# 8-inch long-range FPV quadcopter frame

**Who needs it**
- Pilots who build their own long-range camera quadcopters. They buy the frame bare from specialist dealers and fit their own motors and electronics.
- They want a closed, finished body that can be repaired in the field.

**Goals and limits**
- 1,500 frames a year.
- At most 480 g bare. Without propellers, battery and antennas it fits a pack pocket of 450 x 320 x 70 mm.
- Four 203 mm propellers, at least 10 mm apart, with up to 25 N of thrust each.
- Carries a 900 g battery and a 150 g action camera.
- Both cameras see 100° horizontally with no propeller in view.
- A broken arm is changed without opening the body.
- Outdoor use, with landings on grass and grit.

**Must fit**
- Motors: M3 on 16 to 19 mm circles.
- Flight boards: 36 mm square, M3 on 30.5 or 20 mm squares, stacked up to 20 mm high.
- Video transmitter: M2 on 20 or 25.5 mm squares, or M3 on 30.5 mm.
- Flight camera: 19 to 20 mm wide, M2 side screws, adjustable tilt.
- Action camera: standard hinge with 3.2 mm gaps and an M5 screw.
- Battery: XT60 plug, 22.2 V, 60 A, pushed and pulled with 40 N; straps 20 to 25 mm wide.
- A 20 mm satellite receiver, two video antennas, and a receiver antenna that sets by hand from upright to 50° back.

**Also wanted**
- Coloured side lights, run at 5 V from the owner's flight controller.
- USB-C setup with the body closed.

**Cost and making**
- A premium frame: finish and repair come before the lowest cost, but dealers need their margin.
- The maker cuts sheet, machines small metal parts and moulds plastics. It cannot cut carbon- or glass-fibre sheet, and cannot print soft plastics. Circuit boards come from a board maker.

## Design

The hard requirements are the camera view, the swap of an arm with the body shut, and stiffness without carbon sheet. I start with the rotors, because they place everything else.

**Where the rotors go**

Eight-inch discs are 203 mm across, so neighbouring axes must stand at least 213 mm apart. The smallest sensible square has sides of about 218 mm. Centred on the body, it puts the front axes 109 mm out and 109 mm forward. From a camera hinge 88 mm forward of the centre, the discs then leave only about 26° of clear view. So I spread the front pair and pull it back: the front axes go to x = ±165, y = -80, with the nose toward -y, and the rear axes to ±133, 136. Front and rear axes on one side are 218 mm apart, which leaves 15 mm between the discs. From the action camera's hinge the clear view is about 110°, and the flight camera sits further forward still. The price is long front arms.

The battery goes on top. Slung below, a pack some 50 mm tall would need legs, and the height limit is 70 mm. On top it needs only a flat plate, a rubber pad and straps.

**Arms that come out sideways**

A one-piece lower plate with four arms would be simple, but one crash would scrap it and everything would have to come off it. I use four separate arms in a sandwich: a 2 mm bottom plate, 6 mm arms and a 3 mm middle plate. Each arm has three M3 screws from below. Two go into press nuts in the middle plate, the third into a standoff. The roots meet at the centre line, and a 6 mm key fills the space between the front and rear pairs. It stays clamped by the four flight-stack screws. With its own three screws out and the others eased, an arm slides out sideways. The rear root is an open fork, so it passes the video transmitter's screw heads. The arms are flat and chamfered on both faces, so one front arm and one rear arm each serve both sides when turned over.

With carbon and glass sheet ruled out, I choose phenolic laminate for arms, key and plates. It routes from sheet without tooling, which suits 1,500 sets, and the smallest inside corners are 1.1 mm in radius for the cutter. Each arm is a beam with a thin rib behind it. The worst section is the rear beam just outside the plates, 8.4 mm wide and 134 mm from the rotor: 25 × 134 / (8.4 × 6² / 6) = 66 MPa, with no help counted from the rib. Common phenolic laminates break at 100 MPa or more in bending, so a single pull at full thrust is covered. Repeated pulls and vibration aren't shown to be, and a crash may not be.

Stiffness is worse. With a 14.5 mm neck and a modulus of 7 GPa, 25 × 131³ / (3 × 7,000 × 261) gives about 10 mm of rise at full thrust. Arms of 9 mm would bring that to about 3 mm, but they add half of the arms' 126 g or so and take the frame past 480 g. I keep 6 mm for now, but the flex stays open: before release, the arms' natural frequency with motors on has to be worked out against the rotors' speed and the controller's response. If they clash, the arms must get thicker and the mass come out elsewhere.

**Closing the body**

Four 25 mm standoffs hold a 2 mm top plate over the electronics. The stack screws are M3 x 35, come up through press nuts and leave 23.5 mm of free thread, enough for a 20 mm stack and plain 2.4 mm nuts, though not for 4 mm lock nuts. A bay 10 mm taller would put the action camera's hinge at the 70 mm limit.

The nose is two milled cheeks of 6061 aluminium. They hold tapped threads at top and bottom and keep the plates apart where the nose hits things. Silicone inserts, 20 mm apart, sit in their windows and take the flight camera's M2 screws, so that less rotor vibration reaches it.

Open sides would be lighter, but the brief wants a closed body with lights. Flat panels would leave only about 0.5 mm between the light boards and a 36 mm flight board, too little for the lights' 0.7 mm leads. So I mould each side in 2 mm polycarbonate with bulges: the light strips lie in the longest, 46 mm apart. Seven tabs in the plates and one M2 screw hold each panel. The straps pass through slots in the panels, and a 3.5 mm wide bar over each slot bears on the top plate.

**Soft pieces**

Motor guards, chin bumper, action camera mount and tail are thermoplastic polyurethane. Soft printing isn't available, so they are moulded, with draft. Six screws at the nose clamp through this soft plastic and lose tension as it creeps, so they need thread lock. That keeps a screw from turning out, but wouldn't keep a motor from working loose in flight. So the guards' soles have open slots 6.2 mm wide, where the heads of the owner's motor screws, up to 5.7 mm across, clamp the arm itself. The guards hold by their snap alone. A catch over the arm's tip only would leave the other end free to drop, so 0.75 mm lips catch the neck as well. Their grip has to be tested.

**Power, antennas and leads**

The XT60 plug stands upright in the tail, soldered to a small four-layer board with 3 oz copper. That board lies between the tail foot and the tail holder. Pushing the plug loads the foot; pulling it loads the holder, which is caught under the top plate. The owner lifts the holder off to solder the speed controller's leads. The rail is unfused, and unplugging is the only stop.

The holder also carries a sloping receiver tray, two video antenna sockets, and a friction pivot for the receiver antenna. The leads of the receiver and the video antennas run forward under the plug's board.

For the lights, the flight controller's 5 V and signal reach a port board in the front bay, which feeds both panels at up to 0.25 A a side. The same board carries the USB-C socket behind the left panel, with a short lead to the flight controller. Plug, press nuts, spacers, USB lead and screws are bought.

**Building it**

The press nuts go into the middle plate, then the key and plates are stacked with the stack screws half a turn loose. The arms slide in and everything is tightened. Cheeks, rear standoffs, spacers and bumper follow, then the tail, the panels with their lights, and the port board. The top plate closes the body; camera mount, pad, antenna mount and guards go on last. Reaching the electronics means taking out the ten top screws and lifting off the camera mount and the top plate. The pad stays on, since its holes and its edge leave the screws free.

**Check against the brief**

- Mass: met, 422 g.
- Pack size: met, 402 x 276 x 60 mm.
- Disc gap: met, 15 mm. Clear view: met, about 110°.
- Thrust of 25 N: static strength of the arms met, 66 MPa against 100. Their fatigue life isn't shown, and needs the chosen sheet's fatigue strength. The stress in the middle plate's lobes, which the arms pry upward, is to be worked out and tested. The arms flex 10 to 11 mm at full thrust and about 2 mm when hovering at 2 kg. This is the weakest point of the frame; controller tuning and vibration are to be tested.
- Battery load: met; at full thrust, about 5 g, the battery presses with 45 N and stresses the top plate to about 47 MPa. Give in the soft action camera mount: to be tested. Strap bars in a hard landing: to be tested.
- Arm change with the body shut: met, three screws out and the others eased.
- Motor, flight-board and video-transmitter patterns: met. The bay is at least 37 mm wide beside the 36 mm boards, and a 20 mm stack fits with plain nuts. Boards on the 20 mm square need the owner's own screws, and M3 x 12 in place of the four stack screws, which would stand in the way of a 36 mm board.
- Flight camera: width met; tilt range to be tested with real cameras. Action camera hinge: met.
- XT60 and straps: fit met. Heating at 60 A, and give in the soft tail at 40 N: to be tested.
- Receiver and video antennas: seats met; grip to be tested.
- Receiver antenna: range met, from 4° ahead of upright to 58° back; the soft pivot's hold is to be tested. Pushed against a stop with more than about 6 N, its mount may fold. A hand can push harder, so the walls beside its window must be thickened.
- Lights and USB-C: provided; to be tested with owners' controllers.
- Grass and grit: wear of the guards and bumper, and the grip of the guards' snap, to be tested. Wet weather: not shown; the laminate takes up water at its cut edges, so its wet strength and swelling must be checked, and the edges sealed if these fall short.
- Cost: not costed, so the dealers' margin isn't shown; parts, moulds and assembly have to be priced for 1,500 a year.

design.py (build123d, millimetres) builds the pieces and their assembly, and ends with product, the parts list, where each made piece names the folder of its shop programs. Its other words: bodies: what moves as one, the first standing still; joins: how the copies of a body hold; joints: a tree, each at 0 in the pose drawn; holds_by: the pair that keeps a setting, or hand, or load; stops: copies that meet at the end of a range; cables: drawn only; order: each copy with the way it comes from, and how far; show: about six seconds of the product at work; carries: the load of its use; yearly: how many are made in a year; spec: the ratings, loads, sizes and flows of such a product. Part 1 of 2:

FILE: design.py
"""8-inch long-range FPV quadcopter frame, dead-cat layout, sold without motors and flight electronics."""

import functools
import math

from build123d import *


# Layers, from the soles of the motor guards
SOLE, BOTTOM_T, ARM_T, MIDDLE_T, BAY_H, TOP_T, PAD_T = 5, 2, 6, 3, 25, 2, 3
Z_ARM = SOLE
Z_BOTTOM = Z_ARM - BOTTOM_T
Z_MIDDLE = Z_ARM + ARM_T
Z_DECK = Z_MIDDLE + MIDDLE_T
Z_TOP = Z_DECK + BAY_H
Z_PAD = Z_TOP + TOP_T
M2_CLEAR, M3_CLEAR, HEAD_SEAT = 2.2, 3.2, 6.2
M3_CORE, TAP_ROOM = 2.5, 1  # tap drill, and how far it runs past a blind thread
DRAFT, CORE_DRAFT = 1, 0.6  # the polyurethane pieces are moulded, not printed
INSIDE_R = 1.1  # smallest inside corner of the routed pieces
EDGE = 0.3

# Rotor axes (x, y, sweep of the arm); the nose points to -y
FRONT_ROTOR = (165, -80, -14)
REAR_ROTOR = (133, 136, 42.5)

# Motor pad, along and across the arm from the rotor axis: M3 motor pattern 16 to 19
NECK = 7.25
PAD_EDGE = [(-24, NECK, 25), (-5.5, 13.2, 3), (0, 11, 3), (6.5, 13.2, 3), (34, 3.8, 4.5)]
PAD_WINDOW = [(11.5, -4.3, 1.3), (28, 0, 1.8), (11.5, 4.3, 1.3)]
MOTOR_CIRCLES = (16, 19)
MOTOR_BORE = 7.6

# Screw places on the +x side
FRONT_LOBE, REAR_LOBE = (30.3, -45.4), (26.5, 39.3)
FRONT_POST, REAR_POST, TAIL_POST = (12, -22.7), (12, 28.8), (11, 87)
FRONT_INNER, RIB_SCREW = (5.5, -37.5), (8, 57)
SPACER_AT = (8, -55)
CHEEK_TOP, CHEEK_REAR = (15.5, -89.4), (13, -67)
CHEEK_CHIN = (14.5, -92)
STACK_Y, STACK_SQUARES = 3, (30.5, 20)  # flight stack, M3
VIDEO_Y, VIDEO_M3, VIDEO_M2 = 60, 30.5, (25.5, 20)  # video transmitter
NUT_HOLE, NUT_SEAT, NUT_SINK = 4.25, 6.5, 1  # for an M3 broaching nut in the middle plate
NUT_H = 1.5  # of that nut's head, and of its shank

# Arms: a beam and a rib, which spread to a wide root
BUTT = 0.05  # half the play between the roots
KEY_FRONT, KEY_REAR, WAIST = -17, 23, 25.5
FRONT_RIB = [(-62, NECK, 60), (-159.5, 24.7, INSIDE_R)]
FRONT_SLOT = [(-78, 5.6, INSIDE_R), (-144, 17.5, 1.5), (-147, 5.6, 1.5)]
FRONT_ROOT = [(BUTT, KEY_FRONT, 1), (BUTT, -46.3, 1)]
REAR_RIB = [(-40, NECK, 80)]
REAR_SLOT = [(-49.5, 4.4, INSIDE_R), (-117, 14.1, INSIDE_R), (-104.5, 4.4, 2)]
REAR_FORK = [(-127, 15.5, 2), (-112.5, 2.8, INSIDE_R), (-134, 1.8, 3)]
# The rear root is an open fork, which slides out past the heads of the video transmitter's screws
REAR_RIB_ROOT = [(21, 61, 6), (BUTT, 61, 1), (BUTT, 53, 1), (16, 53, 3)]
REAR_BEAM_ROOT = [(30, 44.5, 3), (24, 44.5, 3), (20, 41, 2), (16, 41, 3), (10, 35.5, 3), (BUTT, 35.5, 1), (BUTT, KEY_REAR, 1), (19.3, KEY_REAR, 3)]
KEY_EDGE = [(16.3, KEY_FRONT + 0.1, 2), (WAIST, -21, 0.5), (WAIST, 28.5, 0.5), (19.4, KEY_REAR - 0.1, 4)]

# Plates, +x half from nose to tail
LOBES = [(44.5, -53.4, 8), (WAIST, -23, 4), (WAIST, 26.5, 4), (40.5, 46.5, 7)]
PLATE_END = 92.5
NOSE_EDGE = [(0, -107.5, 3), (19, -101.5, 2)]
BOTTOM_EDGE = [*NOSE_EDGE, (19, -80, 1), (17.5, -77, 2), (22.3, -67.5, 4), (22.3, -53.4, 2), *LOBES,
               (21.5, 46.5, 5), (21, 74, 6), (15.5, PLATE_END, 3)]
MIDDLE_EDGE = [(10, -47, 3), (17, -53.4, 2), *LOBES, (18.2, 46.5, INSIDE_R), (18.2, 75, 3), (17, 78.5, 2)]
TOP_EDGE = [(11, -95.5, INSIDE_R), (12, -100, 1), (16.5, -100, 1), (19, -96, 2), (19, -85, 2), (15, -80, 2),
            (19.5, -66, 4), (19.5, 75, 10), (15, PLATE_END, 4)]
FLOOR_WINDOWS = [((0, -66), 22, 12), ((0, STACK_Y), 22, 11)]  # place, length, width
DECK_WINDOWS = [((0, STACK_Y), 22, 11), ((0, 69), 12, 9)]

# Tabs of the side panels (x, y, length), in slots of the plates; one stands in the middle of each strap's bar
TOP_TABS = [(16.4, -45, 6), (16.4, 3.8, 6), (16.4, 51.8, 6), (14, 79, 6)]
DECK_TABS = [(19.7, -22, 6), (19.7, 28, 6)]
FLOOR_TABS = [(13.5, 81.3, 2.8)]
TAB_T, TAB_REACH, TAB_ROOT, TAB_SLOT = 1.9, 1.7, 1.45, 2.2  # thickness, depth in the slot, thickness of its arm, width of the slot

# Battery pad
PAD_OUTLINE = [(11, -58.2, 0.6), (13.4, -55.3, 0.6), (19, -55.3, 0.6), (19, 74, 8), (16, 83.5, 0.6), (9.5, 83.5, 1), (7, 89, 1)]
PAD_EYES = [(-51.2, 7.2, 18), (77.3, 7.2, 18)]  # y, length, width
PAD_CENTRE = (23, 17, 10)
CHEVRON_X, CHEVRON_L, CHEVRON_LEAN = (4, 13), 9, 6
CHEVRONS = [(-43.5, 1), (-20.5, 1), (-2, 1), (40.5, -1), (57, -1)]  # y of the inner front corner, way it leans
PAD_SCREW_HOLE = 6

# Motor guard
GUARD_WALL, GUARD_PLAY, GUARD_H, GUARD_DRAFT, GUARD_HEEL = 1.9, 0.05, 12.7, 3, 0.8
GUARD_LIP, GUARD_LEAD = 0.75, 20  # catch over the arm's tip and neck, and its lead-in
GUARD_NECK = -40  # the outline follows the arm to here, before the side view cuts it shorter
GUARD_RIM = [(-25, GUARD_H), (-19.5, GUARD_H), (-17.5, 8), (-5.5, 8.6), (17.5, 10.6), (19.5, GUARD_H), (40, GUARD_H)]  # high where it catches
GUARD_SIDE = [(-23.6, 0), (-24.4, GUARD_HEEL), *GUARD_RIM, (40, 0)]

# Nose cheek (y, z) and its faces along x
CHEEK_POST_X, CHEEK_IN, CHEEK_FIELD, CHEEK_OUT = 10, 11.5, 16.5, 19
CHEEK_EDGE = [(-100.5, Z_TOP), (-113.8, 18.5, 6), (-102, Z_ARM), (-63, Z_ARM, 1), (-63, Z_TOP, 1)]
CHEEK_WINDOW = [(-97.5, 31, 2.5), (-104.3, 19, 3), (-97.5, 10, 2.5), (-76, 10, 2.5), (-76, 31, 2.5)]
CHEEK_BROW = [(-116, 31), (-84, 31, 1), (-84, 43), (-116, 43)]
CHEEK_RAIL = [(-116, 10), (-85, 10, 1), (-75, 1), (-116, 1)]
CHEEK_POST_Y = -72.5
CHEEK_BEVEL, CHEEK_INNER_BEVEL = 3.5, 1.5
CHEEK_TAP = 5.5  # least depth of the M3 threads in its edges
PANEL_SCREW = (-69.5, 21)
CAMERA_W = 20  # 19 to 20 mm flight camera, M2 side screws
INSERT_OUT, INSERT_FLANGE, INSERT_BEVEL = 14.5, 2.5, 0.8
INSERT_GRIP = 0.2  # a side, in the cheek's window
CAMERA_SLOTS, CAMERA_SLOT_L, CAMERA_SLOT_TILT = [(-90.5, 27.8), (-94.5, 21.5), (-96, 14.7)], 6, -18

# Chin bumper
BUMPER_EDGE = [(0, -111.8, 3), (17, -106.3, 3), (20.3, -102, 2), (20.3, -78, 2)]
BUMPER_SLOPE, BUMPER_LAND, BUMPER_SEAT = 20, 1.2, 1.3

# Side panel (y, z) and its faces along x
PANEL_X, PANEL_RELIEF = 21, 0.8
PANEL_WALL = 2
PANEL_END, PANEL_KNEE, PANEL_END_X = 89, 75, 17
PANEL_EAR = [(-82.5, 34.5), (-79.5, Z_TOP)]
PANEL_EDGE = [(PANEL_END, Z_TOP), (PANEL_END, Z_ARM), (69, Z_ARM), (67.5, Z_MIDDLE), (47, Z_MIDDLE), (47, Z_DECK),
              (45, Z_DECK), (43, 17), (36, 17), (34, Z_DECK), (-36, Z_DECK), (-38.5, 17), (-46, 17), (-48.5, Z_DECK),
              (-53.8, Z_DECK), (-53.8, Z_ARM), (-77, Z_ARM), (-77.5, 10.5), (-88.5, 22.5), (-79.5, 32)]
PANEL_RIM = [(16.7, -100), (16.7, -64), (18.7, -60), (18.7, PANEL_KNEE), (14.7, PANEL_END), (14.7, 100)]  # x, y of its back
PANEL_PROW, PANEL_CREASE_Y, PANEL_PROW_SLOPE = (-82, 22.5), -67.5, 0.25
PANEL_FIELD = [(-66, 35.3), (-26, 35.3), (-15, 24), (-15, 19), (-52, 19), (-57, 15), (-71.5, 15), (-77.5, 22.5)]
PANEL_BULGES = [  # crest outline, its x, and how far the flanks spread for each mm of depth
    ([(-25, 20.5), (-20, 26.7), (28, 26.7), (33.5, 20.5), (25, 11), (-17, 11)], 25.5, 0.73),
    ([(-46.5, 20), (-20, 20), (-20, 9), (-50.5, 9), (-50.5, 15.5)], 24.7, 0.55),
    ([(26, 20), (40, 20), (48, 12), (26, 12)], 23, 0.6),
    ([(44, 26.4), (49.5, 33), (68.5, 33), (74, 26.4), (68.5, 19.8), (49.5, 19.8)], 23.2, 0.55),
    ([(-78, 20.5), (-71.5, 14.2), (-57.5, 14.2), (-51, 20.5), (-46, 20.5), (-46, 0), (-78, 0)], 22.2, 0.5)]
SILL_START, SILL = 41, [(-0.5, 12), (1.1, 13.5), (1.1, 17.3), (-0.5, 18.8)]  # y; its section: proud of the flank, z
LIGHT_RECESS = [(-22.8, 20.5), (-18.8, 25.2), (27, 25.2), (31.2, 20.5), (27, 15.8), (-18.8, 15.8)]
LIGHT_WINDOW = [*LIGHT_RECESS[:2], (23, LIGHT_RECESS[1][1]), (23, LIGHT_RECESS[-1][1]), LIGHT_RECESS[-1]]
VENT = [(24.3, 16.6), (26.7, 16.6), (30, 20.5), (26.7, 24.4), (24.3, 24.4)]
STACK_RELIEF, STACK_RELIEF_X = (42, 6, 30), 20  # length, height, z: the wall is thinned for a 40 wide flight controller
BADGE_AT, BADGE_WINDOW = (59, 26.4), (14, 9)
FILM_T, FILM_SEAT, FILM_LEDGE, FILM_PLAY = 0.25, 0.7, 1.3, 0.45
BADGE_CHEVRON = [(7.5, 4.8), (11.7, 0), (7.5, -4.8), (5.8, -4.8), (10, 0), (5.8, 4.8)]
TAIL_GROOVE = (10, 27, 2.6, 16.6)  # along the slant, z, width, height
STRAP_SLOTS, STRAP_Z = [(-16, 23.5), (34.5, 69)], (35.2, 37.4)  # for 20 to 25 mm straps
STRAP_FIELD, STRAP_RELIEF = [(-20.5, 39.5), (29.5, 39.5), (24, 34), (-16, 34)], 0.3
SHELF_X = 17.2  # the bar over each slot runs in so far under the top plate
PORT_AT, PORT_RECESS, PORT_SLOT, PORT_X = (-45.3, 26.3), (12.6, 7.2), (9.8, 4), 18.3  # takes a USB-C plug; at -x the recess is blind
PANEL_SCREW_X = 19.4

# Lights, and the board that brings the flight controller's USB to the port and its light signal to the panels
LIGHT_W, LIGHT_T, LIGHT_PLAY, CRADLE = 8, 0.8, 0.25, (4, 3.4)  # boards behind the windows, and the posts at their corners
STRIP_AT, STRIP_L, STRIP_LEADS = (1.3, 20.5), 42, 19  # middle (y, z), length, leads from its middle
STRIP_X = 23  # its back: 46 between the two, for a 44 wide speed controller
BADGE_L, BADGE_X, BADGE_LEADS = 18, 20.4, 6.5
WIRE_D, WIRE_PITCH = 0.7, 2.2  # 30 AWG
BOARD_T = 1.6
PORT_BOARD_X, PORT_BOARD_Y = (-12.4, 16.9), (-59.5, -32)
LEAD_SOCKET, USB_SOCKET, SOCKET_H = (8.5, -35.5), (-1.5, PORT_AT[0]), 2.5  # JST SH, and the height at which the leads end in them
SPACER_L = 18
Z_PORT_BOARD = Z_ARM + SPACER_L
USB_SHELL, USB_GRIP, USB_PLUG_Y = (8.25, 2.4, 6.65), (10.5, 4.5, 9), -18  # USB-C plug for the flight controller, and where it lies until then

# Action camera mount: three-finger hinge with 3.2 gaps and an M5 screw
HINGE_Y, HINGE_H, HINGE_R, HINGE_BORE = -88, 11.4, 7.5, 5.2
FINGER_MIDDLE, FINGER_GAP, FINGER_OUT = 3, 3.2, 11.3
HINGE_NUT, HINGE_NUT_DEPTH = 8.1, 4.7  # ISO 4032 M5
KNOB_SEAT, KNOB_X = 11, -7.7  # sunk for the thumb screw, 14.3 from the nut
MOUNT_T, MOUNT_FOOT_T, MOUNT_SEAT, MOUNT_HEEL = 3.1, 2.3, 1.5, -72
MOUNT_EDGE = [(12, -96), (13.5, -82), (19.8, -66), (18.3, -55.6), (13.6, -55.6), (11.1, -58.5)]
MOUNT_FOOT = [(10.5, -94), (12, -100), (16.5, -100), (19.6, -96), (19.6, -85), (17.5, -82), (10.5, -82)]
MOUNT_POCKET = [(9.3, -63, 0.6), (16.7, -63, 0.6), (16.9, -68.5, 1), (11.3, -77, 0.6), (9.5, -69, 1)]

# Tail (y, z): XT60 plug, satellite receiver tray, video antenna sockets
TAIL_FRONT, TAIL_X, TRAY_X, TAIL_SEAM = 83, 14.5, 12.5, 21.2
TAIL_BLOCK = [(TAIL_FRONT, TAIL_SEAM), (99, TAIL_SEAM), (106.7, 17.8), (106.7, 36), (93, Z_TOP), (TAIL_FRONT, Z_TOP)]
TAIL_COLLAR = [(93, 33), (106.5, 33), (106.5, 39.6), (93, 39.6)]
COLLAR_X, COLLAR_BEVEL = 10.5, 1.5
TRAY_TIP, TRAY_HEEL, TRAY_SLOPE, TRAY_L = (140, 10.7), (136.7, 4.7), 33, 44
TRAY_POCKET = (13.5, 19.7, 23, 5)  # middle from the tip, width, length, depth: squeezes a 20 mm receiver
TRAY_LIP, TRAY_LIP_L = [(10.6, -1.7), (9.1, -1.3), (9.1, -0.8), (10.6, 0.4)], 14  # x, height over the tray: catches the receiver's board
TRAY_WELL = (114.5, 9, 6.5)  # y, width, length: the receiver's lead goes down here, and along a groove into the foot
SOCKET_TOP, SOCKET_LEAN, SOCKET_SPLAY, SOCKET_R, SOCKET_L = (13, 111, 30), 24, 26, 4.7, 16
SOCKET_BORE = 4.8  # squeezes a 5 mm stem
SOCKET_DEPTH, SOCKET_WAY = 7, 4.3  # below that depth the bore squeezes a 4.5 mm stem, and passes the antenna's plug
SOCKET_SLIT = [(8.1, 101.6), (10.2, 105.2), (7.5, 107.2), (4.9, 104.2)]  # opens the bore's lower end to the front, for the antenna's lead
XT60_Y, XT60_SIZE, XT60_PITCH = 101, (15.7, 8.1, 16), 7.2  # XT60 male: minus at the chamfered end (-x), plus at the square end (+x)
XT60_CUP_R, XT60_HOLE, XT60_PLAY = 2.1, 4.5, 0.1
XT60_Z = TAIL_SEAM + BOARD_T
PLUG_BOARD = [(7, TAIL_FRONT, 1), (7, 92.5, 1), (10, 92.5, 1), (10, 101, 1), (6, 105, 1)]  # lies between foot and holder, and carries the plug
PLUG_BOARD_PLAY, MAIN_PAD_Y = 0.2, 89  # the pads for the speed controller's leads
TAIL_POCKET = (89.5, 13, 8.5)  # y, width, length: room over those pads
LEAD_DOOR = 29.5  # top of the leads' way out to the front
HOLDER_CORE, FOOT_CORE = ((11.1, 97), 2.4, 10, 33.5), ((10.8, 96), 2.6, 9, 9.5)  # place, width, length, z of the end: cores in the flanks
FOOT_EDGE = [(TAIL_FRONT, Z_ARM), (100, Z_ARM), (100, 3.5), (93, 3.5), (93, 2.5), (97, 0.3), (103.5, 0.3), (105, 3),
             (107.2, 15), (106.7, 17.8), (99, TAIL_SEAM), (TAIL_FRONT, TAIL_SEAM)]
FOOT_CLIP = (101.3, 5.2, 4.2)  # y, z, bore for a lying receiver antenna
FOOT_RECESS = [(95, 6.5), (98, 6.5), (99.5, 9), (104.3, 9), (104.8, 11.5), (96.5, 11.5)]
FOOT_FIELD = [(88, 15.8), (100, 14.7), (106, 23), (88, 23)]
FOOT_CHANNEL = [(7.2, 80), (7.2, 102), (9.5, 102), (9.5, 109)]  # x, y: open at both ends, for the leads of receiver and antennas
FOOT_LEDGE = (9.8, 96, 101.5)  # x, from y, to y: carries the plug's board
FOOT_FLOOR = 9.5
STANDOFF_D, STANDOFF_THREAD, STANDOFF_EDGE = 5, 8, 0.3

# Antenna mount on its friction pivot
PIVOT, PIVOT_R, PIVOT_X = (122.5, 7.7), 3.7, (8.2, -13)
WASHER_T = 0.5  # the pivot screw turns on it
PIVOT_WEB = [(116, 15), (128.5, 9.5)]
ANTENNA_LEAN, ANTENNA_L, ANTENNA_W, ANTENNA_HUB, ANTENNA_TIP = 20, 33, 7.6, 4.8, 3.2
ANTENNA_WINDOW, ANTENNA_BORE, ANTENNA_GROOVE = (24.5, 5.2, 8), 2.6, (8, 1.6, 4)
ANTENNA_BEVEL = 0.7
ANTENNA_NUT_X, ANTENNA_FLOOR = 3.3, 2  # the seat of its nut, and the floor of its window behind its middle
ANTENNA_RANGE = (-38, 24)  # from lying back to just past upright
STOP_X, STOP_SPAN = -17.5, (9.5, 14.5)  # outer face of the two stop lugs, and where they meet the mount, from its pivot
STOP_BACKS = [[(139, 10.4), (136.3, 5.6)], [(108, 24), (108, 18.5)]]  # their far corners (y, z)


def both_sides(half):
    """A whole outline from its +x half."""
    return [*half, *[(-p[0], *p[1:]) for p in reversed(half) if p[0]]]


def pairs(*places):
    return [(side * x, y) for x, y in places for side in (1, -1)]


def square(size, y):
    return pairs((size / 2, y - size / 2), (size / 2, y + size / 2))


def from_below(place, z=Z_BOTTOM):
    return Location((*place, z), (180, 0, 0))


def anticlockwise(corners):
    area = sum(a[0] * b[1] - b[0] * a[1] for a, b in zip(corners, [*corners[1:], corners[0]]))
    return list(corners if area > 0 else corners[::-1])


def grown(corners, by):
    """The outline with each side moved outward by so much."""
    corners, out = anticlockwise(corners), []
    for before, at, after in zip([corners[-1], *corners], corners, [*corners[1:], corners[0]]):
        a, b = ((Vector(q[:2]) - Vector(p[:2])).normalized() for p, q in ((before, at), (at, after)))
        shift = (a + b).cross(Vector(0, 0, 1)) * (by / (1 + a.dot(b)))
        out.append((at[0] + shift.X, at[1] + shift.Y, *[r + math.copysign(1, a.cross(b).Z) * by for r in at[2:]]))
    return out


def profile(corners, plane=Plane.XY):
    """A sketch through corners (u, v) or (u, v, radius)."""
    corners = anticlockwise(corners)
    with BuildSketch(plane) as sketch:
        Polygon(*[c[:2] for c in corners], align=None)
        for radius in sorted({c[2] for c in corners if len(c) > 2}):
            places = [c[:2] for c in corners if c[2:] == (radius,)]
            fillet([v for v in sketch.vertices() if any(math.dist((v.X, v.Y), p) < 1e-4 for p in places)], radius)
    return sketch.sketch


def drafted(corners, plane, length, angle=DRAFT):
    """The two sections of a prism that narrows by angle on its way from plane."""
    return [profile(corners, plane), profile(grown(corners, -abs(length) * math.tan(math.radians(angle))), plane.offset(length))]


def tangent(start, centre, radius, way):
    """Where a line from start touches the circle."""
    out = Vector(start) - Vector(centre)
    touch = Vector(centre) + out.normalized().rotate(Axis.Z, way * math.degrees(math.acos(radius / out.length))) * radius
    return touch.X, touch.Y


def oblong(at, width, length, radius=None):
    corner = (radius,) if radius else ()
    return [(at[0] + i * width / 2, at[1] + k * length / 2, *corner) for i, k in ((-1, -1), (1, -1), (1, 1), (-1, 1))]


def lozenge(at, width, length, radius=None):
    """A six-sided window, pointed along its longer size."""
    corner, point = (radius,) if radius else (), 0.45 * min(width, length)
    w, l = width / 2, length / 2
    half = [(0, -l), (w, point - l), (w, l - point)] if length > width else [(point - w, -l), (w - point, -l), (w, 0)]
    return [(at[0] + s * u, at[1] + s * v, *corner) for s in (1, -1) for u, v in half]


def chevron(y, lean, side, radius):
    inner, outer = (side * x for x in CHEVRON_X)
    shift = lean * CHEVRON_LEAN
    return [(inner, y, radius), (inner, y + CHEVRON_L, radius), (outer, y + CHEVRON_L + shift, radius), (outer, y + shift, radius)]


def on_arm(rotor, places):
    """Places of the frame, along and across the arm from its rotor axis."""
    x, y, sweep = rotor
    turned = [Vector(p[0] - x, p[1] - y).rotate(Axis.Z, -sweep) for p in places]
    return [(t.X, t.Y, *p[2:]) for t, p in zip(turned, places)]


def motor_pad(edge=PAD_EDGE):
    return [*[(u, -v, *r) for u, v, *r in edge], *reversed(edge)]


def motor_slots(width, plane=Plane.XY):
    with BuildSketch(plane) as slots:
        with PolarLocations(sum(MOTOR_CIRCLES) / 4, 4, start_angle=45):
            SlotCenterToCenter((MOTOR_CIRCLES[1] - MOTOR_CIRCLES[0]) / 2, width)
    return slots.sketch


def rims(part):
    """The outer edges of a flat piece's lower and upper face."""
    faces = part.faces().sort_by(Axis.Z)
    return faces[0].outer_wire().edges(), faces[-1].outer_wire().edges()



FRONT_ARM_EDGE = motor_pad() + FRONT_RIB + on_arm(FRONT_ROTOR, FRONT_ROOT)
FRONT_ARM_WINDOWS = [PAD_WINDOW, FRONT_SLOT]
FRONT_ARM_HOLES = on_arm(FRONT_ROTOR, [FRONT_LOBE, FRONT_POST, FRONT_INNER])
REAR_ARM_EDGE = motor_pad() + REAR_RIB + on_arm(REAR_ROTOR, REAR_RIB_ROOT) + REAR_FORK + on_arm(REAR_ROTOR, REAR_BEAM_ROOT)
REAR_ARM_WINDOWS = [PAD_WINDOW, REAR_SLOT]
REAR_ARM_HOLES = on_arm(REAR_ROTOR, [REAR_LOBE, REAR_POST, RIB_SCREW])
STACK_HOLES = [p for size in STACK_SQUARES for p in square(size, STACK_Y)]
ARM_SCREWS, STACK_SCREWS = pairs(FRONT_LOBE, FRONT_INNER, REAR_LOBE, RIB_SCREW), square(STACK_SQUARES[0], STACK_Y)
NUT_PLACES = ARM_SCREWS + STACK_SCREWS


def tab_slots(tabs):
    with BuildSketch() as slots:
        for x, y, length in tabs:
            with Locations(*pairs((x, y))):
                SlotCenterToCenter(length, TAB_SLOT, rotation=90)
    return slots.sketch


def arm(edge, windows, holes):
    with BuildPart() as part:
        extrude(profile(edge), ARM_T)
        lower, upper = rims(part.part)
        chamfer(lower + upper, EDGE)
        for window in windows:
            extrude(profile(window), ARM_T, mode=Mode.SUBTRACT)
        extrude(motor_slots(M3_CLEAR), ARM_T, mode=Mode.SUBTRACT)
        Hole(MOTOR_BORE / 2)
        with Locations(*holes):
            Hole(M3_CLEAR / 2)
    return part.part


def make_front_arm():
    return arm(FRONT_ARM_EDGE, FRONT_ARM_WINDOWS, FRONT_ARM_HOLES)


def make_rear_arm():
    return arm(REAR_ARM_EDGE, REAR_ARM_WINDOWS, REAR_ARM_HOLES)


def make_centre_key():
    """Bears against all four roots and closes the flanks between them."""
    with BuildPart() as key:
        extrude(profile(both_sides(KEY_EDGE)), ARM_T)
        at, length, width = DECK_WINDOWS[0]
        extrude(profile(lozenge(at, width, length, 2)), ARM_T, mode=Mode.SUBTRACT)
        with Locations(*STACK_HOLES):
            Hole(M3_CLEAR / 2)
    return key.part


def make_bottom_plate():
    with BuildPart() as plate:
        extrude(profile(both_sides(BOTTOM_EDGE)), BOTTOM_T)
        chamfer(rims(plate.part)[0], EDGE)
        for at, length, width in FLOOR_WINDOWS:
            extrude(profile(lozenge(at, width, length, 2)), BOTTOM_T, mode=Mode.SUBTRACT)
        with BuildSketch():  # driver's way to the video transmitter's screws
            for inner, outer in zip(square(VIDEO_M2[1], VIDEO_Y), square(VIDEO_M3, VIDEO_Y)):
                SlotCenterPoint((Vector(inner) + Vector(outer)) / 2, outer, 6)
        extrude(amount=BOTTOM_T, mode=Mode.SUBTRACT)
        extrude(tab_slots(FLOOR_TABS), BOTTOM_T, mode=Mode.SUBTRACT)
        with Locations(*ARM_SCREWS, *STACK_HOLES, *pairs(FRONT_POST, REAR_POST, TAIL_POST, SPACER_AT, CHEEK_REAR, CHEEK_CHIN)):
            Hole(M3_CLEAR / 2)
    return plate.part


def make_middle_plate():
    with BuildPart() as plate:
        extrude(profile(both_sides(MIDDLE_EDGE)), MIDDLE_T)
        chamfer(rims(plate.part)[1], EDGE)
        for at, length, width in DECK_WINDOWS:
            extrude(profile(lozenge(at, width, length, 2)), MIDDLE_T, mode=Mode.SUBTRACT)
        extrude(tab_slots(DECK_TABS), MIDDLE_T, mode=Mode.SUBTRACT)
        with Locations(*square(STACK_SQUARES[1], STACK_Y), *square(VIDEO_M3, VIDEO_Y), *pairs(FRONT_POST, REAR_POST)):
            Hole(M3_CLEAR / 2)
        with Locations(*[p for size in VIDEO_M2 for p in square(size, VIDEO_Y)]):
            Hole(M2_CLEAR / 2)
        with Locations(*[(x, y, MIDDLE_T) for x, y in NUT_PLACES]):
            CounterBoreHole(NUT_HOLE / 2, NUT_SEAT / 2, NUT_SINK)
    return plate.part


def make_top_plate():
    with BuildPart() as plate:
        extrude(profile(both_sides(TOP_EDGE)), TOP_T)
        chamfer(rims(plate.part)[1], EDGE)
        for y, length, width in [*PAD_EYES, PAD_CENTRE]:
            extrude(profile(lozenge((0, y), width - 2, length - 2, 1.2)), TOP_T, mode=Mode.SUBTRACT)
        for side in (1, -1):
            extrude(profile(chevron(*CHEVRONS[-1], side, 1.2)), TOP_T, mode=Mode.SUBTRACT)
        extrude(tab_slots(TOP_TABS), TOP_T, mode=Mode.SUBTRACT)
        with Locations(*pairs(CHEEK_TOP, CHEEK_REAR, FRONT_POST, REAR_POST, TAIL_POST)):
            Hole(M3_CLEAR / 2)
    return plate.part


def pad_windows():
    eyes = [lozenge((0, y), width, length, 0.6) for y, length, width in [*PAD_EYES, PAD_CENTRE]]
    return eyes + [chevron(y, lean, side, 0.6) for y, lean in CHEVRONS for side in (1, -1)]


def make_battery_pad():
    with BuildPart() as pad:
        extrude(profile(both_sides(PAD_OUTLINE)), PAD_T)
        for window in pad_windows():
            extrude(profile(window), PAD_T, mode=Mode.SUBTRACT)
        with Locations(*pairs(FRONT_POST, REAR_POST)):
            Hole(PAD_SCREW_HOLE / 2)
    return pad.part


# Nose

CHEEK_THREADS = [(Pos(*CHEEK_TOP, Z_TOP), CHEEK_TAP), (Pos(*CHEEK_REAR, Z_TOP), CHEEK_TAP),
                 (from_below(CHEEK_CHIN, Z_ARM), CHEEK_TAP + 0.5), (from_below(CHEEK_REAR, Z_ARM), CHEEK_TAP + 1.5)]


def cheek(side):
    with BuildPart() as part:
        extrude(profile(CHEEK_EDGE, Plane.YZ.offset(CHEEK_IN)), CHEEK_OUT - CHEEK_IN)
        front = part.edges().filter_by(lambda e: e.bounding_box().size.X < 0.01 and e.bounding_box().max.Y < -100).group_by(Axis.X)
        chamfer(front[-1], CHEEK_BEVEL)
        chamfer(front[0], CHEEK_INNER_BEVEL)
        with BuildSketch(Plane.YZ.offset(CHEEK_FIELD)):
            Polygon(*grown([c[:2] for c in CHEEK_EDGE], 1), align=None)
            add(profile(CHEEK_BROW), mode=Mode.SUBTRACT)
            add(profile(CHEEK_RAIL), mode=Mode.SUBTRACT)
        extrude(amount=CHEEK_OUT - CHEEK_FIELD, mode=Mode.SUBTRACT)
        post = [(CHEEK_POST_Y, Z_TOP), (CHEEK_POST_Y, Z_ARM), *CHEEK_EDGE[-2:]]
        extrude(profile(post, Plane.YZ.offset(CHEEK_POST_X)), CHEEK_IN - CHEEK_POST_X)
        extrude(profile(CHEEK_WINDOW, Plane.YZ), CHEEK_OUT, mode=Mode.SUBTRACT)
        with Locations(Plane.YZ.offset(CHEEK_FIELD) * Pos(PANEL_SCREW)):
            Hole(1)  # M2
        for place, depth in CHEEK_THREADS:
            with Locations(place):
                Hole(1.5, depth)  # M3
                Hole(M3_CORE / 2, depth + TAP_ROOM)
        if side < 0:
            mirror(about=Plane.YZ, mode=Mode.REPLACE)
    return part.part


def make_left_cheek():
    return cheek(1)


def make_right_cheek():
    return cheek(-1)


def camera_insert(side):
    """A silicone plug in the cheek's window, which keeps the rotors' shaking from the camera."""
    with BuildPart() as insert:
        extrude(profile(grown(CHEEK_WINDOW, INSERT_FLANGE), Plane.YZ.offset(CAMERA_W / 2)), CHEEK_IN - CAMERA_W / 2)
        chamfer(insert.faces().sort_by(Axis.X)[0].edges(), INSERT_BEVEL)
        extrude(profile(grown(CHEEK_WINDOW, INSERT_GRIP), Plane.YZ.offset(CHEEK_IN)), INSERT_OUT - CHEEK_IN)
        chamfer(insert.faces().sort_by(Axis.X)[-1].edges(), 0.6)
        with BuildSketch(Plane.YZ):
            with Locations(*CAMERA_SLOTS):
                SlotOverall(CAMERA_SLOT_L, M2_CLEAR, rotation=CAMERA_SLOT_TILT)
        extrude(amount=INSERT_OUT, mode=Mode.SUBTRACT)
        if side < 0:
            mirror(about=Plane.YZ, mode=Mode.REPLACE)
    return insert.part


def make_left_camera_insert():
    return camera_insert(1)


def make_right_camera_insert():
    return camera_insert(-1)


def make_chin_bumper():
    edge, top = both_sides(BUMPER_EDGE), Plane.XY.offset(Z_BOTTOM)
    with BuildPart() as bumper:
        loft(drafted(edge, top, BOTTOM_T, BUMPER_SLOPE), ruled=True)
        plate = grown(both_sides([*NOSE_EDGE, (19, -70)]), 0.15)
        loft(drafted(plate, top, BOTTOM_T, -DRAFT), ruled=True, mode=Mode.SUBTRACT)
        extrude(profile(both_sides([(15, -100), (19, -104.5), (25, -104.5), (25, -70)]), top), BOTTOM_T, mode=Mode.SUBTRACT)
        loft([*drafted(edge, top, -BUMPER_LAND, 3), profile(grown(edge, -BUMPER_LAND))], ruled=True)
        with Locations(*[from_below(p, 0) for p in pairs(CHEEK_CHIN)]):
            CounterBoreHole(M3_CLEAR / 2, HEAD_SEAT / 2, Z_BOTTOM - BUMPER_SEAT)
    return bumper.part


HINGE = Plane.YZ.shift_origin((0, HINGE_Y, HINGE_H))


def hinge_bore(length):
    """The M5 screw's bore and the pocket of its nut."""
    nut_x = FINGER_OUT - HINGE_NUT_DEPTH
    with BuildPart() as bore:
        with BuildSketch(HINGE.offset(nut_x)):
            RegularPolygon(HINGE_NUT / 2, 6, major_radius=False)
        extrude(amount=length, taper=-CORE_DRAFT)
        with BuildSketch(HINGE.offset(KNOB_X)):
            Circle(HINGE_BORE / 2)
        extrude(amount=nut_x - KNOB_X, taper=-CORE_DRAFT)
    return bore.part


def knob_seat(length):
    with BuildPart() as seat:
        with BuildSketch(HINGE.offset(KNOB_X)):
            Circle(KNOB_SEAT / 2)
        extrude(amount=-length, taper=-DRAFT)
    return seat.part


def make_camera_mount(cored=True):
    centre, toe, heel = (HINGE_Y, HINGE_H), (HINGE_Y - HINGE_R - 0.3, 1), (MOUNT_HEEL, MOUNT_T + 0.5)
    with BuildPart() as mount:
        with BuildSketch(Plane.YZ):
            with Locations(centre):
                Circle(HINGE_R)
            Polygon(toe, (MOUNT_HEEL + 0.2, 1), heel, tangent(heel, centre, HINGE_R, 1), tangent(toe, centre, HINGE_R, -1), align=None)
        extrude(amount=FINGER_OUT, both=True)
        chamfer(mount.edges().filter_by(lambda e: abs(e.center().X) > FINGER_OUT - 0.01 and e.center().Z > MOUNT_T + 1), 0.8)
        root = HINGE_H * math.tan(math.radians(CORE_DRAFT))
        for way in (1, -1):
            gap = oblong((way * (FINGER_MIDDLE + FINGER_GAP) / 2, HINGE_Y), FINGER_GAP - 2 * root, 50)
            loft(drafted(gap, Plane.XY, 25, -CORE_DRAFT), ruled=True, mode=Mode.SUBTRACT)
        flanks = both_sides([(FINGER_OUT, -100), (FINGER_OUT, HINGE_Y + 6), (7.5, MOUNT_HEEL + 1)])
        loft(drafted(flanks, Plane.XY, 25), ruled=True, mode=Mode.INTERSECT)
        loft(drafted(both_sides(MOUNT_EDGE), Plane.XY, MOUNT_T, 5), ruled=True)
        for way in (1, -1):
            loft(drafted([(way * x, y) for x, y in MOUNT_FOOT], Plane.XY, MOUNT_FOOT_T, 3), ruled=True)
            pocket = [(way * x, y, r) for x, y, r in MOUNT_POCKET]
            extrude(profile(pocket, Plane.XY.offset(MOUNT_SEAT)), MOUNT_T - MOUNT_SEAT, mode=Mode.SUBTRACT)
        with Locations(*[(*p, MOUNT_T) for p in pairs(CHEEK_TOP)]):
            Hole(HEAD_SEAT / 2, MOUNT_T - MOUNT_SEAT)
        with Locations(*pairs(CHEEK_TOP, CHEEK_REAR)):
            Hole(M3_CLEAR / 2)
        if cored:
            add([hinge_bore(FINGER_OUT), knob_seat(FINGER_OUT)], mode=Mode.SUBTRACT)
    return mount.part


def make_motor_guard():
    """Snaps over the arm's tip and neck from below; in the slots of its sole the owner's motor screws clamp the arm itself."""
    pad, sole = motor_pad([(GUARD_NECK, NECK), *PAD_EDGE]), Plane.XY.offset(SOLE)
    foot = GUARD_WALL - (GUARD_H - GUARD_HEEL) * math.tan(math.radians(GUARD_DRAFT))
    with BuildPart() as guard:
        loft([profile(grown(pad, wall), Plane.XY.offset(z)) for wall, z in ((foot - GUARD_HEEL, 0), (foot, GUARD_HEEL), (GUARD_WALL, GUARD_H))], ruled=True)
        extrude(profile(GUARD_SIDE, Plane.XZ), 20, both=True, mode=Mode.INTERSECT)
        loft(drafted(grown(pad, GUARD_PLAY), sole, ARM_T + GUARD_PLAY, -CORE_DRAFT), ruled=True, mode=Mode.SUBTRACT)
        loft(drafted(grown(pad, -GUARD_LIP), sole.offset(ARM_T), GUARD_H - SOLE - ARM_T, -GUARD_LEAD), ruled=True, mode=Mode.SUBTRACT)
        loft(drafted(PAD_WINDOW, sole, -SOLE, -DRAFT), ruled=True, mode=Mode.SUBTRACT)
        extrude(motor_slots(HEAD_SEAT), SOLE, mode=Mode.SUBTRACT)
        with BuildSketch():
            Circle(MOTOR_BORE / 2)
        extrude(amount=SOLE, taper=DRAFT, mode=Mode.SUBTRACT)
    return guard.part


# Side panels

PANEL_SLANT = Plane(origin=(PANEL_X, PANEL_KNEE, 0), x_dir=(PANEL_END_X - PANEL_X, PANEL_END - PANEL_KNEE, 0),
                    z_dir=(PANEL_END - PANEL_KNEE, PANEL_X - PANEL_END_X, 0))


WINDOWS = [(LIGHT_WINDOW, PANEL_BULGES[0][1]), (lozenge(BADGE_AT, *BADGE_WINDOW), PANEL_BULGES[3][1])]  # outline, x of the face round it
LIGHTS = [(STRIP_AT, STRIP_L, STRIP_X), (BADGE_AT, BADGE_L, BADGE_X)]  # behind each window: middle and length of the board, x of its back
PANEL_TABS = [(TOP_TABS, Z_TOP, 1), (DECK_TABS, Z_DECK, -1), (FLOOR_TABS, Z_ARM, -1)]  # the plate's face, and the way they point


def flank(y):
    """x of the panel's plain outer face."""
    return PANEL_X + max(y - PANEL_KNEE, 0) * (PANEL_END_X - PANEL_X) / (PANEL_END - PANEL_KNEE)


def middle_of(edge):
    return tuple(sum(c[k] for c in edge) / len(edge) for k in (0, 1))


def behind_rim():
    """What lies inboard of the panel's rim."""
    return profile([*PANEL_RIM, (-30, 100), (-30, -100)], Plane.XY.offset(-30))


@functools.cache
def panel_body(depth):
    """The solid behind the panel's outer faces, or behind faces that lie so much deeper."""
    edge = PANEL_EDGE + ([(-73, Z_TOP)] if depth else PANEL_EAR)
    with BuildPart() as body:
        extrude(profile(oblong((0, 22), 200, 60), Plane.YZ.offset(10)), PANEL_X - depth - 10)
        split(bisect_by=PANEL_SLANT.offset(-depth), keep=Keep.BOTTOM)
        if not depth:
            loft(drafted(PANEL_FIELD, Plane.YZ.offset(PANEL_X), -PANEL_RELIEF, 30), ruled=True, mode=Mode.SUBTRACT)
        for crest, x, spread in PANEL_BULGES:
            height, crest = x - PANEL_X + 1, grown(crest, -depth * (math.hypot(1, spread) - spread))
            loft([profile(crest, Plane.YZ.offset(x - depth)), profile(grown(crest, spread * height), Plane.YZ.offset(x - depth - height))], ruled=True)
        if not depth:  # the sill runs on round the tail
            loft([profile([(flank(y) + x, z) for x, z in SILL], Plane.XZ.offset(-y)) for y in (SILL_START, PANEL_KNEE, PANEL_END + 1)], ruled=True)
        for z in (Z_TOP, Z_ARM):
            lean = (PANEL_CREASE_Y - PANEL_PROW[0]) / (z - PANEL_PROW[1])
            facet = Plane(origin=(PANEL_X, *PANEL_PROW), z_dir=(1, -PANEL_PROW_SLOPE, PANEL_PROW_SLOPE * lean))
            split(bisect_by=facet.offset(-depth), keep=Keep.BOTTOM)
        loft(drafted(grown(edge, -0.8 * depth), Plane.YZ.offset(14), 13), ruled=True, mode=Mode.INTERSECT)
    return body.part


def stack_relief(x):
    """The hollow beside the flight controller, whose floor lies at x."""
    length, height, z = STACK_RELIEF
    return drafted(oblong((STACK_Y, z), length, height), Plane.YZ.offset(x), -1.5, -25)


def tab_section(x, y, z, way):
    """A tab (x, z) that stands in a slot of the plate whose face is at z; one that lies inboard of the wall stands on an arm."""
    inner, outer, root = x - TAB_T / 2, x + TAB_T / 2, flank(y) - 1.2
    foot = [(outer, -0.01), (root, -0.05), (root, -TAB_ROOT - 0.1)] if outer < root else [(outer, -TAB_ROOT)]
    return [(u, z + way * v) for u, v in [(inner, -TAB_ROOT), (inner, TAB_REACH), (outer, TAB_REACH), *foot]]


def side_panel(side, placed=True):
    """Drawn on the +x side, and mirrored to its place."""
    inner = PANEL_X - PANEL_WALL
    with BuildPart() as panel:
        add(panel_body(0))
        extrude(behind_rim(), 100, mode=Mode.SUBTRACT)
        add(panel_body(PANEL_WALL), mode=Mode.SUBTRACT)
        loft(stack_relief(STACK_RELIEF_X), ruled=True, mode=Mode.SUBTRACT)
        # a light board lies in four corner posts behind each window
        for (_, x), (at, length, back) in zip(WINDOWS, LIGHTS):
            board, root = oblong(at, length, LIGHT_W), x - PANEL_WALL + 0.1
            for corner in board:
                loft(drafted(oblong(corner, *CRADLE), Plane.YZ.offset(root), back - root), ruled=True)
            extrude(profile(grown(board, LIGHT_PLAY), Plane.YZ.offset(back)), LIGHT_T, mode=Mode.SUBTRACT)
        # seats of the films that the lights shine through, and the reliefs beside them
        for seat, (edge, x) in zip((LIGHT_RECESS, WINDOWS[1][0]), WINDOWS):
            loft(drafted(seat, Plane.YZ.offset(x), -FILM_SEAT, 15), ruled=True, mode=Mode.SUBTRACT)
            extrude(profile(grown(edge, -FILM_LEDGE - FILM_PLAY), Plane.YZ.offset(x)), -2 * PANEL_WALL, mode=Mode.SUBTRACT)
        extrude(profile(VENT, Plane.YZ.offset(WINDOWS[0][1])), -2 * PANEL_WALL, mode=Mode.SUBTRACT)
        badge = Plane.YZ.offset(WINDOWS[1][1])
        for way in (1, -1):
            loft(drafted([(BADGE_AT[0] + way * u, BADGE_AT[1] + v) for u, v in BADGE_CHEVRON], badge, -0.6, 10), ruled=True, mode=Mode.SUBTRACT)
        loft(drafted(oblong(TAIL_GROOVE[:2], *TAIL_GROOVE[2:]), PANEL_SLANT, -PANEL_RELIEF, 25), ruled=True, mode=Mode.SUBTRACT)
        # strap slots, each under a bar that lies against the top plate
        loft(drafted(STRAP_FIELD, Plane.YZ.offset(PANEL_X), -STRAP_RELIEF, 30), ruled=True, mode=Mode.SUBTRACT)
        for start, end in STRAP_SLOTS:
            slot = [(start - 0.7, STRAP_Z[1], 0.5), (end + 0.7, STRAP_Z[1], 0.5), (end - 2, STRAP_Z[0], 1), (start + 2, STRAP_Z[0], 1)]
            extrude(profile(slot, Plane.YZ.offset(inner - 1)), PANEL_WALL + 2, mode=Mode.SUBTRACT)
        first, last = STRAP_SLOTS[0][0] - 3, STRAP_SLOTS[-1][1] + 3
        shelf = oblong(((first + last) / 2, Z_TOP - 0.15 - TAB_ROOT / 2), last - first, TAB_ROOT)
        loft(drafted(shelf, Plane.YZ.offset(inner + 0.8), SHELF_X - inner - 0.8), ruled=True)
        # port
        loft(drafted(grown(oblong(PORT_AT, *PORT_RECESS, 1), 1.3), Plane.YZ.offset(inner + 0.5), PORT_X - inner - 1.7), ruled=True)
        loft(drafted(oblong(PORT_AT, *PORT_RECESS, 1), Plane.YZ.offset(PORT_X), 4, -3), ruled=True, mode=Mode.SUBTRACT)
        if side > 0:
            extrude(profile(oblong(PORT_AT, *PORT_SLOT, 1.2), Plane.YZ.offset(PORT_X)), -2, mode=Mode.SUBTRACT)
        # screw boss
        with BuildSketch(Plane.YZ.offset(inner + 0.5)):
            with Locations(PANEL_SCREW):
                Circle(3.2)
        extrude(amount=CHEEK_FIELD - inner - 0.5, taper=DRAFT)
        with Locations(Plane.YZ.offset(PANEL_X) * Pos(PANEL_SCREW)):
            CounterBoreHole(M2_CLEAR / 2, 2.1, PANEL_X - PANEL_SCREW_X)
        for tabs, z, way in PANEL_TABS:
            for x, y, length in tabs:
                extrude(profile(tab_section(x, y, z, way), Plane.XZ.offset(-y)), length / 2, both=True)
        if side < 0 and placed:
            mirror(about=Plane.YZ, mode=Mode.REPLACE)
    return panel.part


def make_left_side_panel():
    return side_panel(1)


def make_right_side_panel():
    return side_panel(-1)


def film_edge(window):
    edge, _ = window
    u, v = middle_of(edge)
    return [(y - u, z - v, 0.5) for y, z in grown(edge, -FILM_PLAY)]


def film(window):
    with BuildPart() as part:
        extrude(profile(film_edge(window)), FILM_T)
    return part.part


def make_light_window():
    return film(WINDOWS[0])


def make_badge_window():
    return film(WINDOWS[1])


def light_board(length):
    with BuildPart() as board:
        extrude(profile(oblong((0, 0), length, LIGHT_W, 0.5)), LIGHT_T)
    return board.part


def make_light_strip():
    return light_board(STRIP_L)


def make_badge_light():
    return light_board(BADGE_L)


def make_port_board():
    (left, right), (front, rear) = PORT_BOARD_X, PORT_BOARD_Y
    with BuildPart() as board:
        extrude(profile([(left, front, 2), (right, front, 2), (right, rear, 2), (left, rear, 2)]), BOARD_T)
        with Locations(*pairs(SPACER_AT)):
            Hole(M3_CLEAR / 2)
    return board.part


# Tail

TRAY = Plane(origin=(0, *TRAY_TIP), x_dir=(1, 0, 0), z_dir=Vector(0, 0, 1).rotate(Axis.X, -TRAY_SLOPE))


def socket(side):
    """The mouth of a video antenna's socket: the two lean back and spread to a V."""
    x, y, z = SOCKET_TOP
    return Plane(Location((side * x, y, z), (-SOCKET_LEAN, side * SOCKET_SPLAY, 0)))


def xt60_outline(by=0):
    w, l = XT60_SIZE[0] / 2, XT60_SIZE[1] / 2
    return grown([(w, l), (2.4 - w, l), (-w, l - 2.4), (-w, 2.4 - l), (2.4 - w, -l), (w, -l)], by)


def make_plug_board():
    with BuildPart() as board:
        extrude(profile(both_sides(PLUG_BOARD)), BOARD_T)
        with Locations(*pairs((XT60_PITCH / 2, XT60_Y))):
            Hole(XT60_HOLE / 2)
    return board.part


def tail_pockets(start):
    """The rooms of the plug, its board and the leads, the cores and the standoffs' bores, all open below from z = start."""
    (core_x, core_y), core_w, core_l, core_top = HOLDER_CORE
    well_y, well_w, well_l = TRAY_WELL
    rooms = [([(x, XT60_Y + y) for x, y in xt60_outline(XT60_PLAY)], Z_PAD - 1, CORE_DRAFT),
             (grown(both_sides([c[:2] for c in PLUG_BOARD]), PLUG_BOARD_PLAY), XT60_Z, CORE_DRAFT),
             (oblong((0, TAIL_POCKET[0]), *TAIL_POCKET[1:], 1.5), Z_TOP - 2.5, DRAFT),
             (oblong((0, TAIL_FRONT + 2), TAIL_POCKET[1] + 0.6, 6), LEAD_DOOR, DRAFT),
             (oblong((0, well_y), well_w, well_l, 1.5), TAIL_COLLAR[0][1], DRAFT),
             (oblong((0, (XT60_Y + well_y) / 2), well_w - 0.5, well_y - XT60_Y), XT60_Z + 1, DRAFT),
             *[([(side * x, y) for x, y in SOCKET_SLIT], XT60_Z + 0.5, DRAFT) for side in (1, -1)],
             *[(oblong(at, core_w, core_l, 1), core_top, CORE_DRAFT) for at in pairs((core_x, core_y))]]
    with BuildPart() as pockets:
        for edge, top, draft in rooms:
            loft(drafted(edge, Plane.XY.offset(top), start - top, -draft), ruled=True)
        with BuildSketch(Plane.XY.offset(Z_TOP + 0.5)):
            with Locations(*pairs(TAIL_POST)):
                Circle(STANDOFF_D / 2)
        extrude(amount=start - Z_TOP - 0.5, taper=-CORE_DRAFT)
    return pockets.part


def tray_pocket(above):
    """The receiver's pocket with its two lips, from so far above the tray; its front wall stands upright."""
    middle, width, length, depth = TRAY_POCKET
    lean, spread = ((depth + above) * math.tan(math.radians(angle)) for angle in (TRAY_SLOPE, DRAFT))
    across = Plane(origin=TRAY.from_local_coords((0, -middle, 0)), x_dir=TRAY.x_dir, z_dir=-TRAY.y_dir)
    with BuildPart() as pocket:
        loft([profile(oblong((0, -middle), width, length, 1), TRAY.offset(-depth)),
              profile(grown(oblong((0, -middle - lean / 2), width, length + lean, 1), spread), TRAY.offset(above))], ruled=True)
        for side in (1, -1):
            extrude(profile([(side * x, h) for x, h in TRAY_LIP], across), TRAY_LIP_L / 2, both=True, mode=Mode.SUBTRACT)
    return pocket.part


def stop_face(end, way):
    """Two places (y, z) on the antenna mount's rear (way 1) or front flank at that end of its range."""
    tip = Vector(way * ANTENNA_TIP, ANTENNA_L)
    foot = Vector(tangent(tuple(tip)[:2], (0, 0), ANTENNA_HUB, -way))
    places = [foot + (tip - foot).normalized() * reach for reach in STOP_SPAN]
    return [tuple(Vector(PIVOT) + p.rotate(Axis.Z, end - ANTENNA_LEAN))[:2] for p in places]

def make_tail_holder(cored=True):
    slope = math.radians(TRAY_SLOPE)
    crown = (TRAY_TIP[0] - TRAY_L * math.cos(slope), TRAY_TIP[1] + TRAY_L * math.sin(slope))
    tray = [(104, 19.2), TRAY_HEEL, TRAY_TIP, crown]
    fore, aft = PIVOT_WEB
    web = [fore, tangent(fore, PIVOT, PIVOT_R - 0.3, 1), tangent(aft, PIVOT, PIVOT_R - 0.3, -1), aft]
    with BuildPart() as holder:
        with Locations(socket(1), socket(-1)):
            Cylinder(SOCKET_R, SOCKET_L, align=(Align.CENTER, Align.CENTER, Align.MAX))
        extrude(profile([(106, 18.7), (120, 12.5), (120, Z_TOP), (106, Z_TOP)], Plane.YZ), 20, both=True, mode=Mode.INTERSECT)
        for way, barrel in zip((1, -1), PIVOT_X):
            loft(drafted(TAIL_BLOCK, Plane.YZ, way * TAIL_X, CORE_DRAFT), ruled=True)
            loft([*drafted(TAIL_COLLAR, Plane.YZ, way * (COLLAR_X - COLLAR_BEVEL), CORE_DRAFT),
                  profile(grown(TAIL_COLLAR, -COLLAR_BEVEL), Plane.YZ.offset(way * COLLAR_X))], ruled=True)
            loft(drafted(tray, Plane.YZ, way * TRAY_X, CORE_DRAFT), ruled=True)
            with BuildSketch(Plane.YZ):
                with Locations(PIVOT):
                    Circle(PIVOT_R)
            extrude(amount=barrel, taper=CORE_DRAFT)
            loft(drafted(web, Plane.YZ, way * min(abs(barrel), TRAY_X) - way * 0.2, CORE_DRAFT), ruled=True)
        for end, way, back in zip(ANTENNA_RANGE, (1, -1), STOP_BACKS):  # the antenna mount swings between two lugs
            loft(drafted([*stop_face(end, way), *back], Plane.YZ.offset(1 - TRAY_X), STOP_X + TRAY_X - 1, CORE_DRAFT), ruled=True)
        with BuildSketch(Plane.YZ):
            with Locations(PIVOT):
                Circle(M3_CLEAR / 2 - 0.05)
        extrude(amount=TAIL_X, both=True, taper=-CORE_DRAFT, mode=Mode.SUBTRACT)
        if cored:
            add([tail_pockets(0), tray_pocket(2)], mode=Mode.SUBTRACT)
            with Locations(*[socket(side).offset(-SOCKET_DEPTH) for side in (1, -1)]):
                CounterSinkHole(SOCKET_WAY / 2, SOCKET_BORE / 2, SOCKET_L + 1 - SOCKET_DEPTH, 118)
    return holder.part


def foot_pockets(end):
    """The leads' channel, the cores and the standoffs' bores, open above up to z = end."""
    place, width, length, floor = FOOT_CORE
    with BuildPart() as pockets:
        loft(drafted(both_sides(FOOT_CHANNEL), Plane.XY.offset(FOOT_FLOOR), end - FOOT_FLOOR, -CORE_DRAFT), ruled=True)
        for at in pairs(place):
            loft(drafted(oblong(at, width, length, 1), Plane.XY.offset(floor), end - floor, -CORE_DRAFT), ruled=True)
        with BuildSketch(Plane.XY.offset(Z_ARM - 0.5)):
            with Locations(*pairs(TAIL_POST)):
                Circle(STANDOFF_D / 2)
        extrude(amount=end - Z_ARM + 0.5, taper=-CORE_DRAFT)
    return pockets.part


def make_tail_foot(cored=True):
    """Carries the holder, and backs the plug's board."""
    ledge_x, front, rear = FOOT_LEDGE
    bed = [(front, TAIL_SEAM - 4), (rear, TAIL_SEAM - 4), (rear, TAIL_SEAM), (front, TAIL_SEAM)]
    with BuildPart() as foot:
        for way in (1, -1):
            loft(drafted(FOOT_EDGE, Plane.YZ, way * TAIL_X, CORE_DRAFT), ruled=True)
            loft(drafted(bed, Plane.YZ, way * ledge_x, CORE_DRAFT), ruled=True)
            loft(drafted(FOOT_FIELD, Plane.YZ.offset(way * TAIL_X), -way * 0.6, 40), ruled=True, mode=Mode.SUBTRACT)
            loft(drafted(FOOT_RECESS, Plane.YZ.offset(way * TAIL_X), -way * 1.2, 10), ruled=True, mode=Mode.SUBTRACT)
        with BuildSketch(Plane.YZ):
            with Locations(FOOT_CLIP[:2]):
                Circle(FOOT_CLIP[2] / 2)
        extrude(amount=TAIL_X, both=True, taper=-CORE_DRAFT, mode=Mode.SUBTRACT)
        if cored:
            add(foot_pockets(XT60_Z + 1), mode=Mode.SUBTRACT)
    return foot.part


def antenna_ways(beyond):
    """The window for a T antenna's junction with the groove for its lower leg, and the bore for its upper leg."""
    front, (middle, width, length), (start, groove, depth) = Plane.XZ, ANTENNA_WINDOW, ANTENNA_GROOVE
    with BuildPart() as window:
        loft(drafted(oblong((-ANTENNA_W / 2, middle), width - 0.2, length, 0.8), front.offset(-ANTENNA_FLOOR), ANTENNA_FLOOR + ANTENNA_HUB + beyond, -CORE_DRAFT), ruled=True)
        loft(drafted(oblong((-ANTENNA_W / 2, (start + middle) / 2), groove, middle - start), front.offset(ANTENNA_HUB - depth), depth + beyond, -CORE_DRAFT), ruled=True)
    with BuildPart() as bore:
        with BuildSketch(Plane(origin=(-ANTENNA_W / 2, 0, middle + length / 2 - 0.5))):
            Circle(ANTENNA_BORE / 2)
        extrude(amount=ANTENNA_L - middle - length / 2 + 0.5 + beyond, taper=-CORE_DRAFT)
    return window.part, bore.part


def make_antenna_mount(cored=True):
    """Upright along z from its pivot; it rubs on the tail holder with its face at x = 0."""
    with BuildPart() as mount:
        with BuildSketch(Plane.YZ):
            Circle(ANTENNA_HUB)
            tips = [(way * ANTENNA_TIP, ANTENNA_L) for way in (1, -1)]
            Polygon(tangent(tips[0], (0, 0), ANTENNA_HUB, -1), *tips, tangent(tips[1], (0, 0), ANTENNA_HUB, 1), align=None)
        extrude(amount=-ANTENNA_W, taper=DRAFT)
        ends = mount.faces().sort_by(Axis.X)
        chamfer(ends[0].edges() + ends[-1].edges(), ANTENNA_BEVEL)
        with BuildSketch(Plane.YZ.offset(-ANTENNA_NUT_X)):
            RegularPolygon(5.55 / 2, 6, major_radius=False)  # ISO 10511 M3
        extrude(amount=-ANTENNA_W, taper=-CORE_DRAFT, mode=Mode.SUBTRACT)
        with Locations(Plane.YZ):
            Hole(M3_CLEAR / 2)
        if cored:
            add(antenna_ways(1), mode=Mode.SUBTRACT)
    return mount.part


def standoff(length):
    with BuildPart() as post:
        Cylinder(STANDOFF_D / 2, length, align=(Align.CENTER, Align.CENTER, Align.MIN))
        chamfer(post.edges().filter_by(GeomType.CIRCLE), STANDOFF_EDGE)
        with Locations((0, 0, length), Rot(180, 0, 0)):
            Hole(1.5, STANDOFF_THREAD)  # M3
            Hole(M3_CORE / 2, STANDOFF_THREAD + TAP_ROOM)
    return post.part


def make_standoff():
    return standoff(BAY_H)


def make_tail_standoff():
    return standoff(Z_TOP - Z_ARM)


# Bought parts

def screw(d, length, head, height, key, button):
    with BuildPart() as part:
        with BuildSketch(Plane.XZ):
            with BuildLine():
                Polyline((key * 0.62, height), (0, height), (0, -length), (0.39 * d, -length), (d / 2, 0.12 * d - length), (d / 2, 0), (head / 2, 0), (head / 2, 0.25))
                if button:
                    RadiusArc((head / 2, 0.25), (key * 0.62, height), -d)
                else:
                    Polyline((head / 2, 0.25), (head / 2, 0.9 * height), (head / 2 - 0.1 * height, height), (key * 0.62, height))
            make_face()
        revolve(axis=Axis.Z)
        with BuildSketch(Plane.XY.offset(height)):
            RegularPolygon(key / 2, 6, major_radius=False)
        extrude(amount=-0.6 * height, mode=Mode.SUBTRACT)
    return part.part


def make_button_screw(length):
    return screw(3, length, 5.7, 1.65, 2, True)  # ISO 7380 M3


def make_panel_screw():
    return screw(2, 8, 3.8, 2, 1.5, False)  # ISO 4762 M2x8


def make_lock_nut():
    with BuildPart() as nut:  # ISO 10511 M3
        with BuildSketch():
            RegularPolygon(5.5 / 2, 6, major_radius=False)
        extrude(amount=2.4)
        with Locations((0, 0, 2.4)):
            Cone(2.6, 2.2, 1.6, align=(Align.CENTER, Align.CENTER, Align.MIN))
        Hole(1.5)
    return nut.part


def make_press_nut():
    with BuildPart() as nut:  # KF2-M3
        Cylinder(5.56 / 2, NUT_H, align=(Align.CENTER, Align.CENTER, Align.MIN))
        Cylinder(4.3 / 2, NUT_H, align=(Align.CENTER, Align.CENTER, Align.MAX))  # its knurl, 4.68 across, cuts into the laminate
        Hole(1.5)
    return nut.part


def make_board_spacer():
    with BuildPart() as spacer:
        Cylinder(3, SPACER_L, align=(Align.CENTER, Align.CENTER, Align.MIN))
        chamfer(spacer.edges().filter_by(GeomType.CIRCLE), 0.2)
        Hole(1.5)
    return spacer.part


def make_xt60_shell():
    with BuildPart() as shell:
        extrude(profile(xt60_outline()), XT60_SIZE[2])
        extrude(profile(xt60_outline(-0.9), Plane.XY.offset(XT60_SIZE[2])), -8, mode=Mode.SUBTRACT)
        with Locations(*pairs((XT60_PITCH / 2, 0))):
            Hole(1.75)
    return shell.part


def make_xt60_pin():
    with BuildPart() as pin:
        Cylinder(1.75, XT60_SIZE[2] - 0.6, align=(Align.CENTER, Align.CENTER, Align.MIN))
        fillet(pin.edges().sort_by(Axis.Z)[-1], 1.2)
        Cylinder(XT60_CUP_R, 4.5, align=(Align.CENTER, Align.CENTER, Align.MAX))
        with Locations(Location((0, 0, -4.5), (180, 0, 0))):
            Hole(1.7, 4)  # solder cup
    return pin.part


def make_usb_plug():
    """Along z from the end of its lead."""
    with BuildPart() as plug:
        extrude(profile(oblong((0, 0), *USB_GRIP[:2], 1.2)), USB_GRIP[2])
        extrude(profile(oblong((0, 0), *USB_SHELL[:2], 1.1), Plane.XY.offset(USB_GRIP[2])), USB_SHELL[2])
    return plug.part


def make_washer():
    with BuildPart() as washer:  # ISO 7092 M3
        Cylinder(3, WASHER_T, align=(Align.CENTER, Align.CENTER, Align.MIN))
        Hole(M3_CLEAR / 2)
    return washer.part


def at_rotor(rotor, side, z):
    x, y, sweep = rotor
    return Location((side * x, y, z), (0, 0, sweep if side > 0 else 180 - sweep))


def arm_place(rotor, side):
    """The arm of the -x side is the same piece turned over."""
    return at_rotor(rotor, side, Z_ARM) if side > 0 else at_rotor(rotor, side, Z_MIDDLE) * Rot(180, 0, 0)


def outward(side, x, y, z):
    """z points away from the middle of the frame, x toward the tail."""
    return Location(Plane(origin=(side * x, y, z), x_dir=(0, 1, 0), z_dir=(side, 0, 0)))
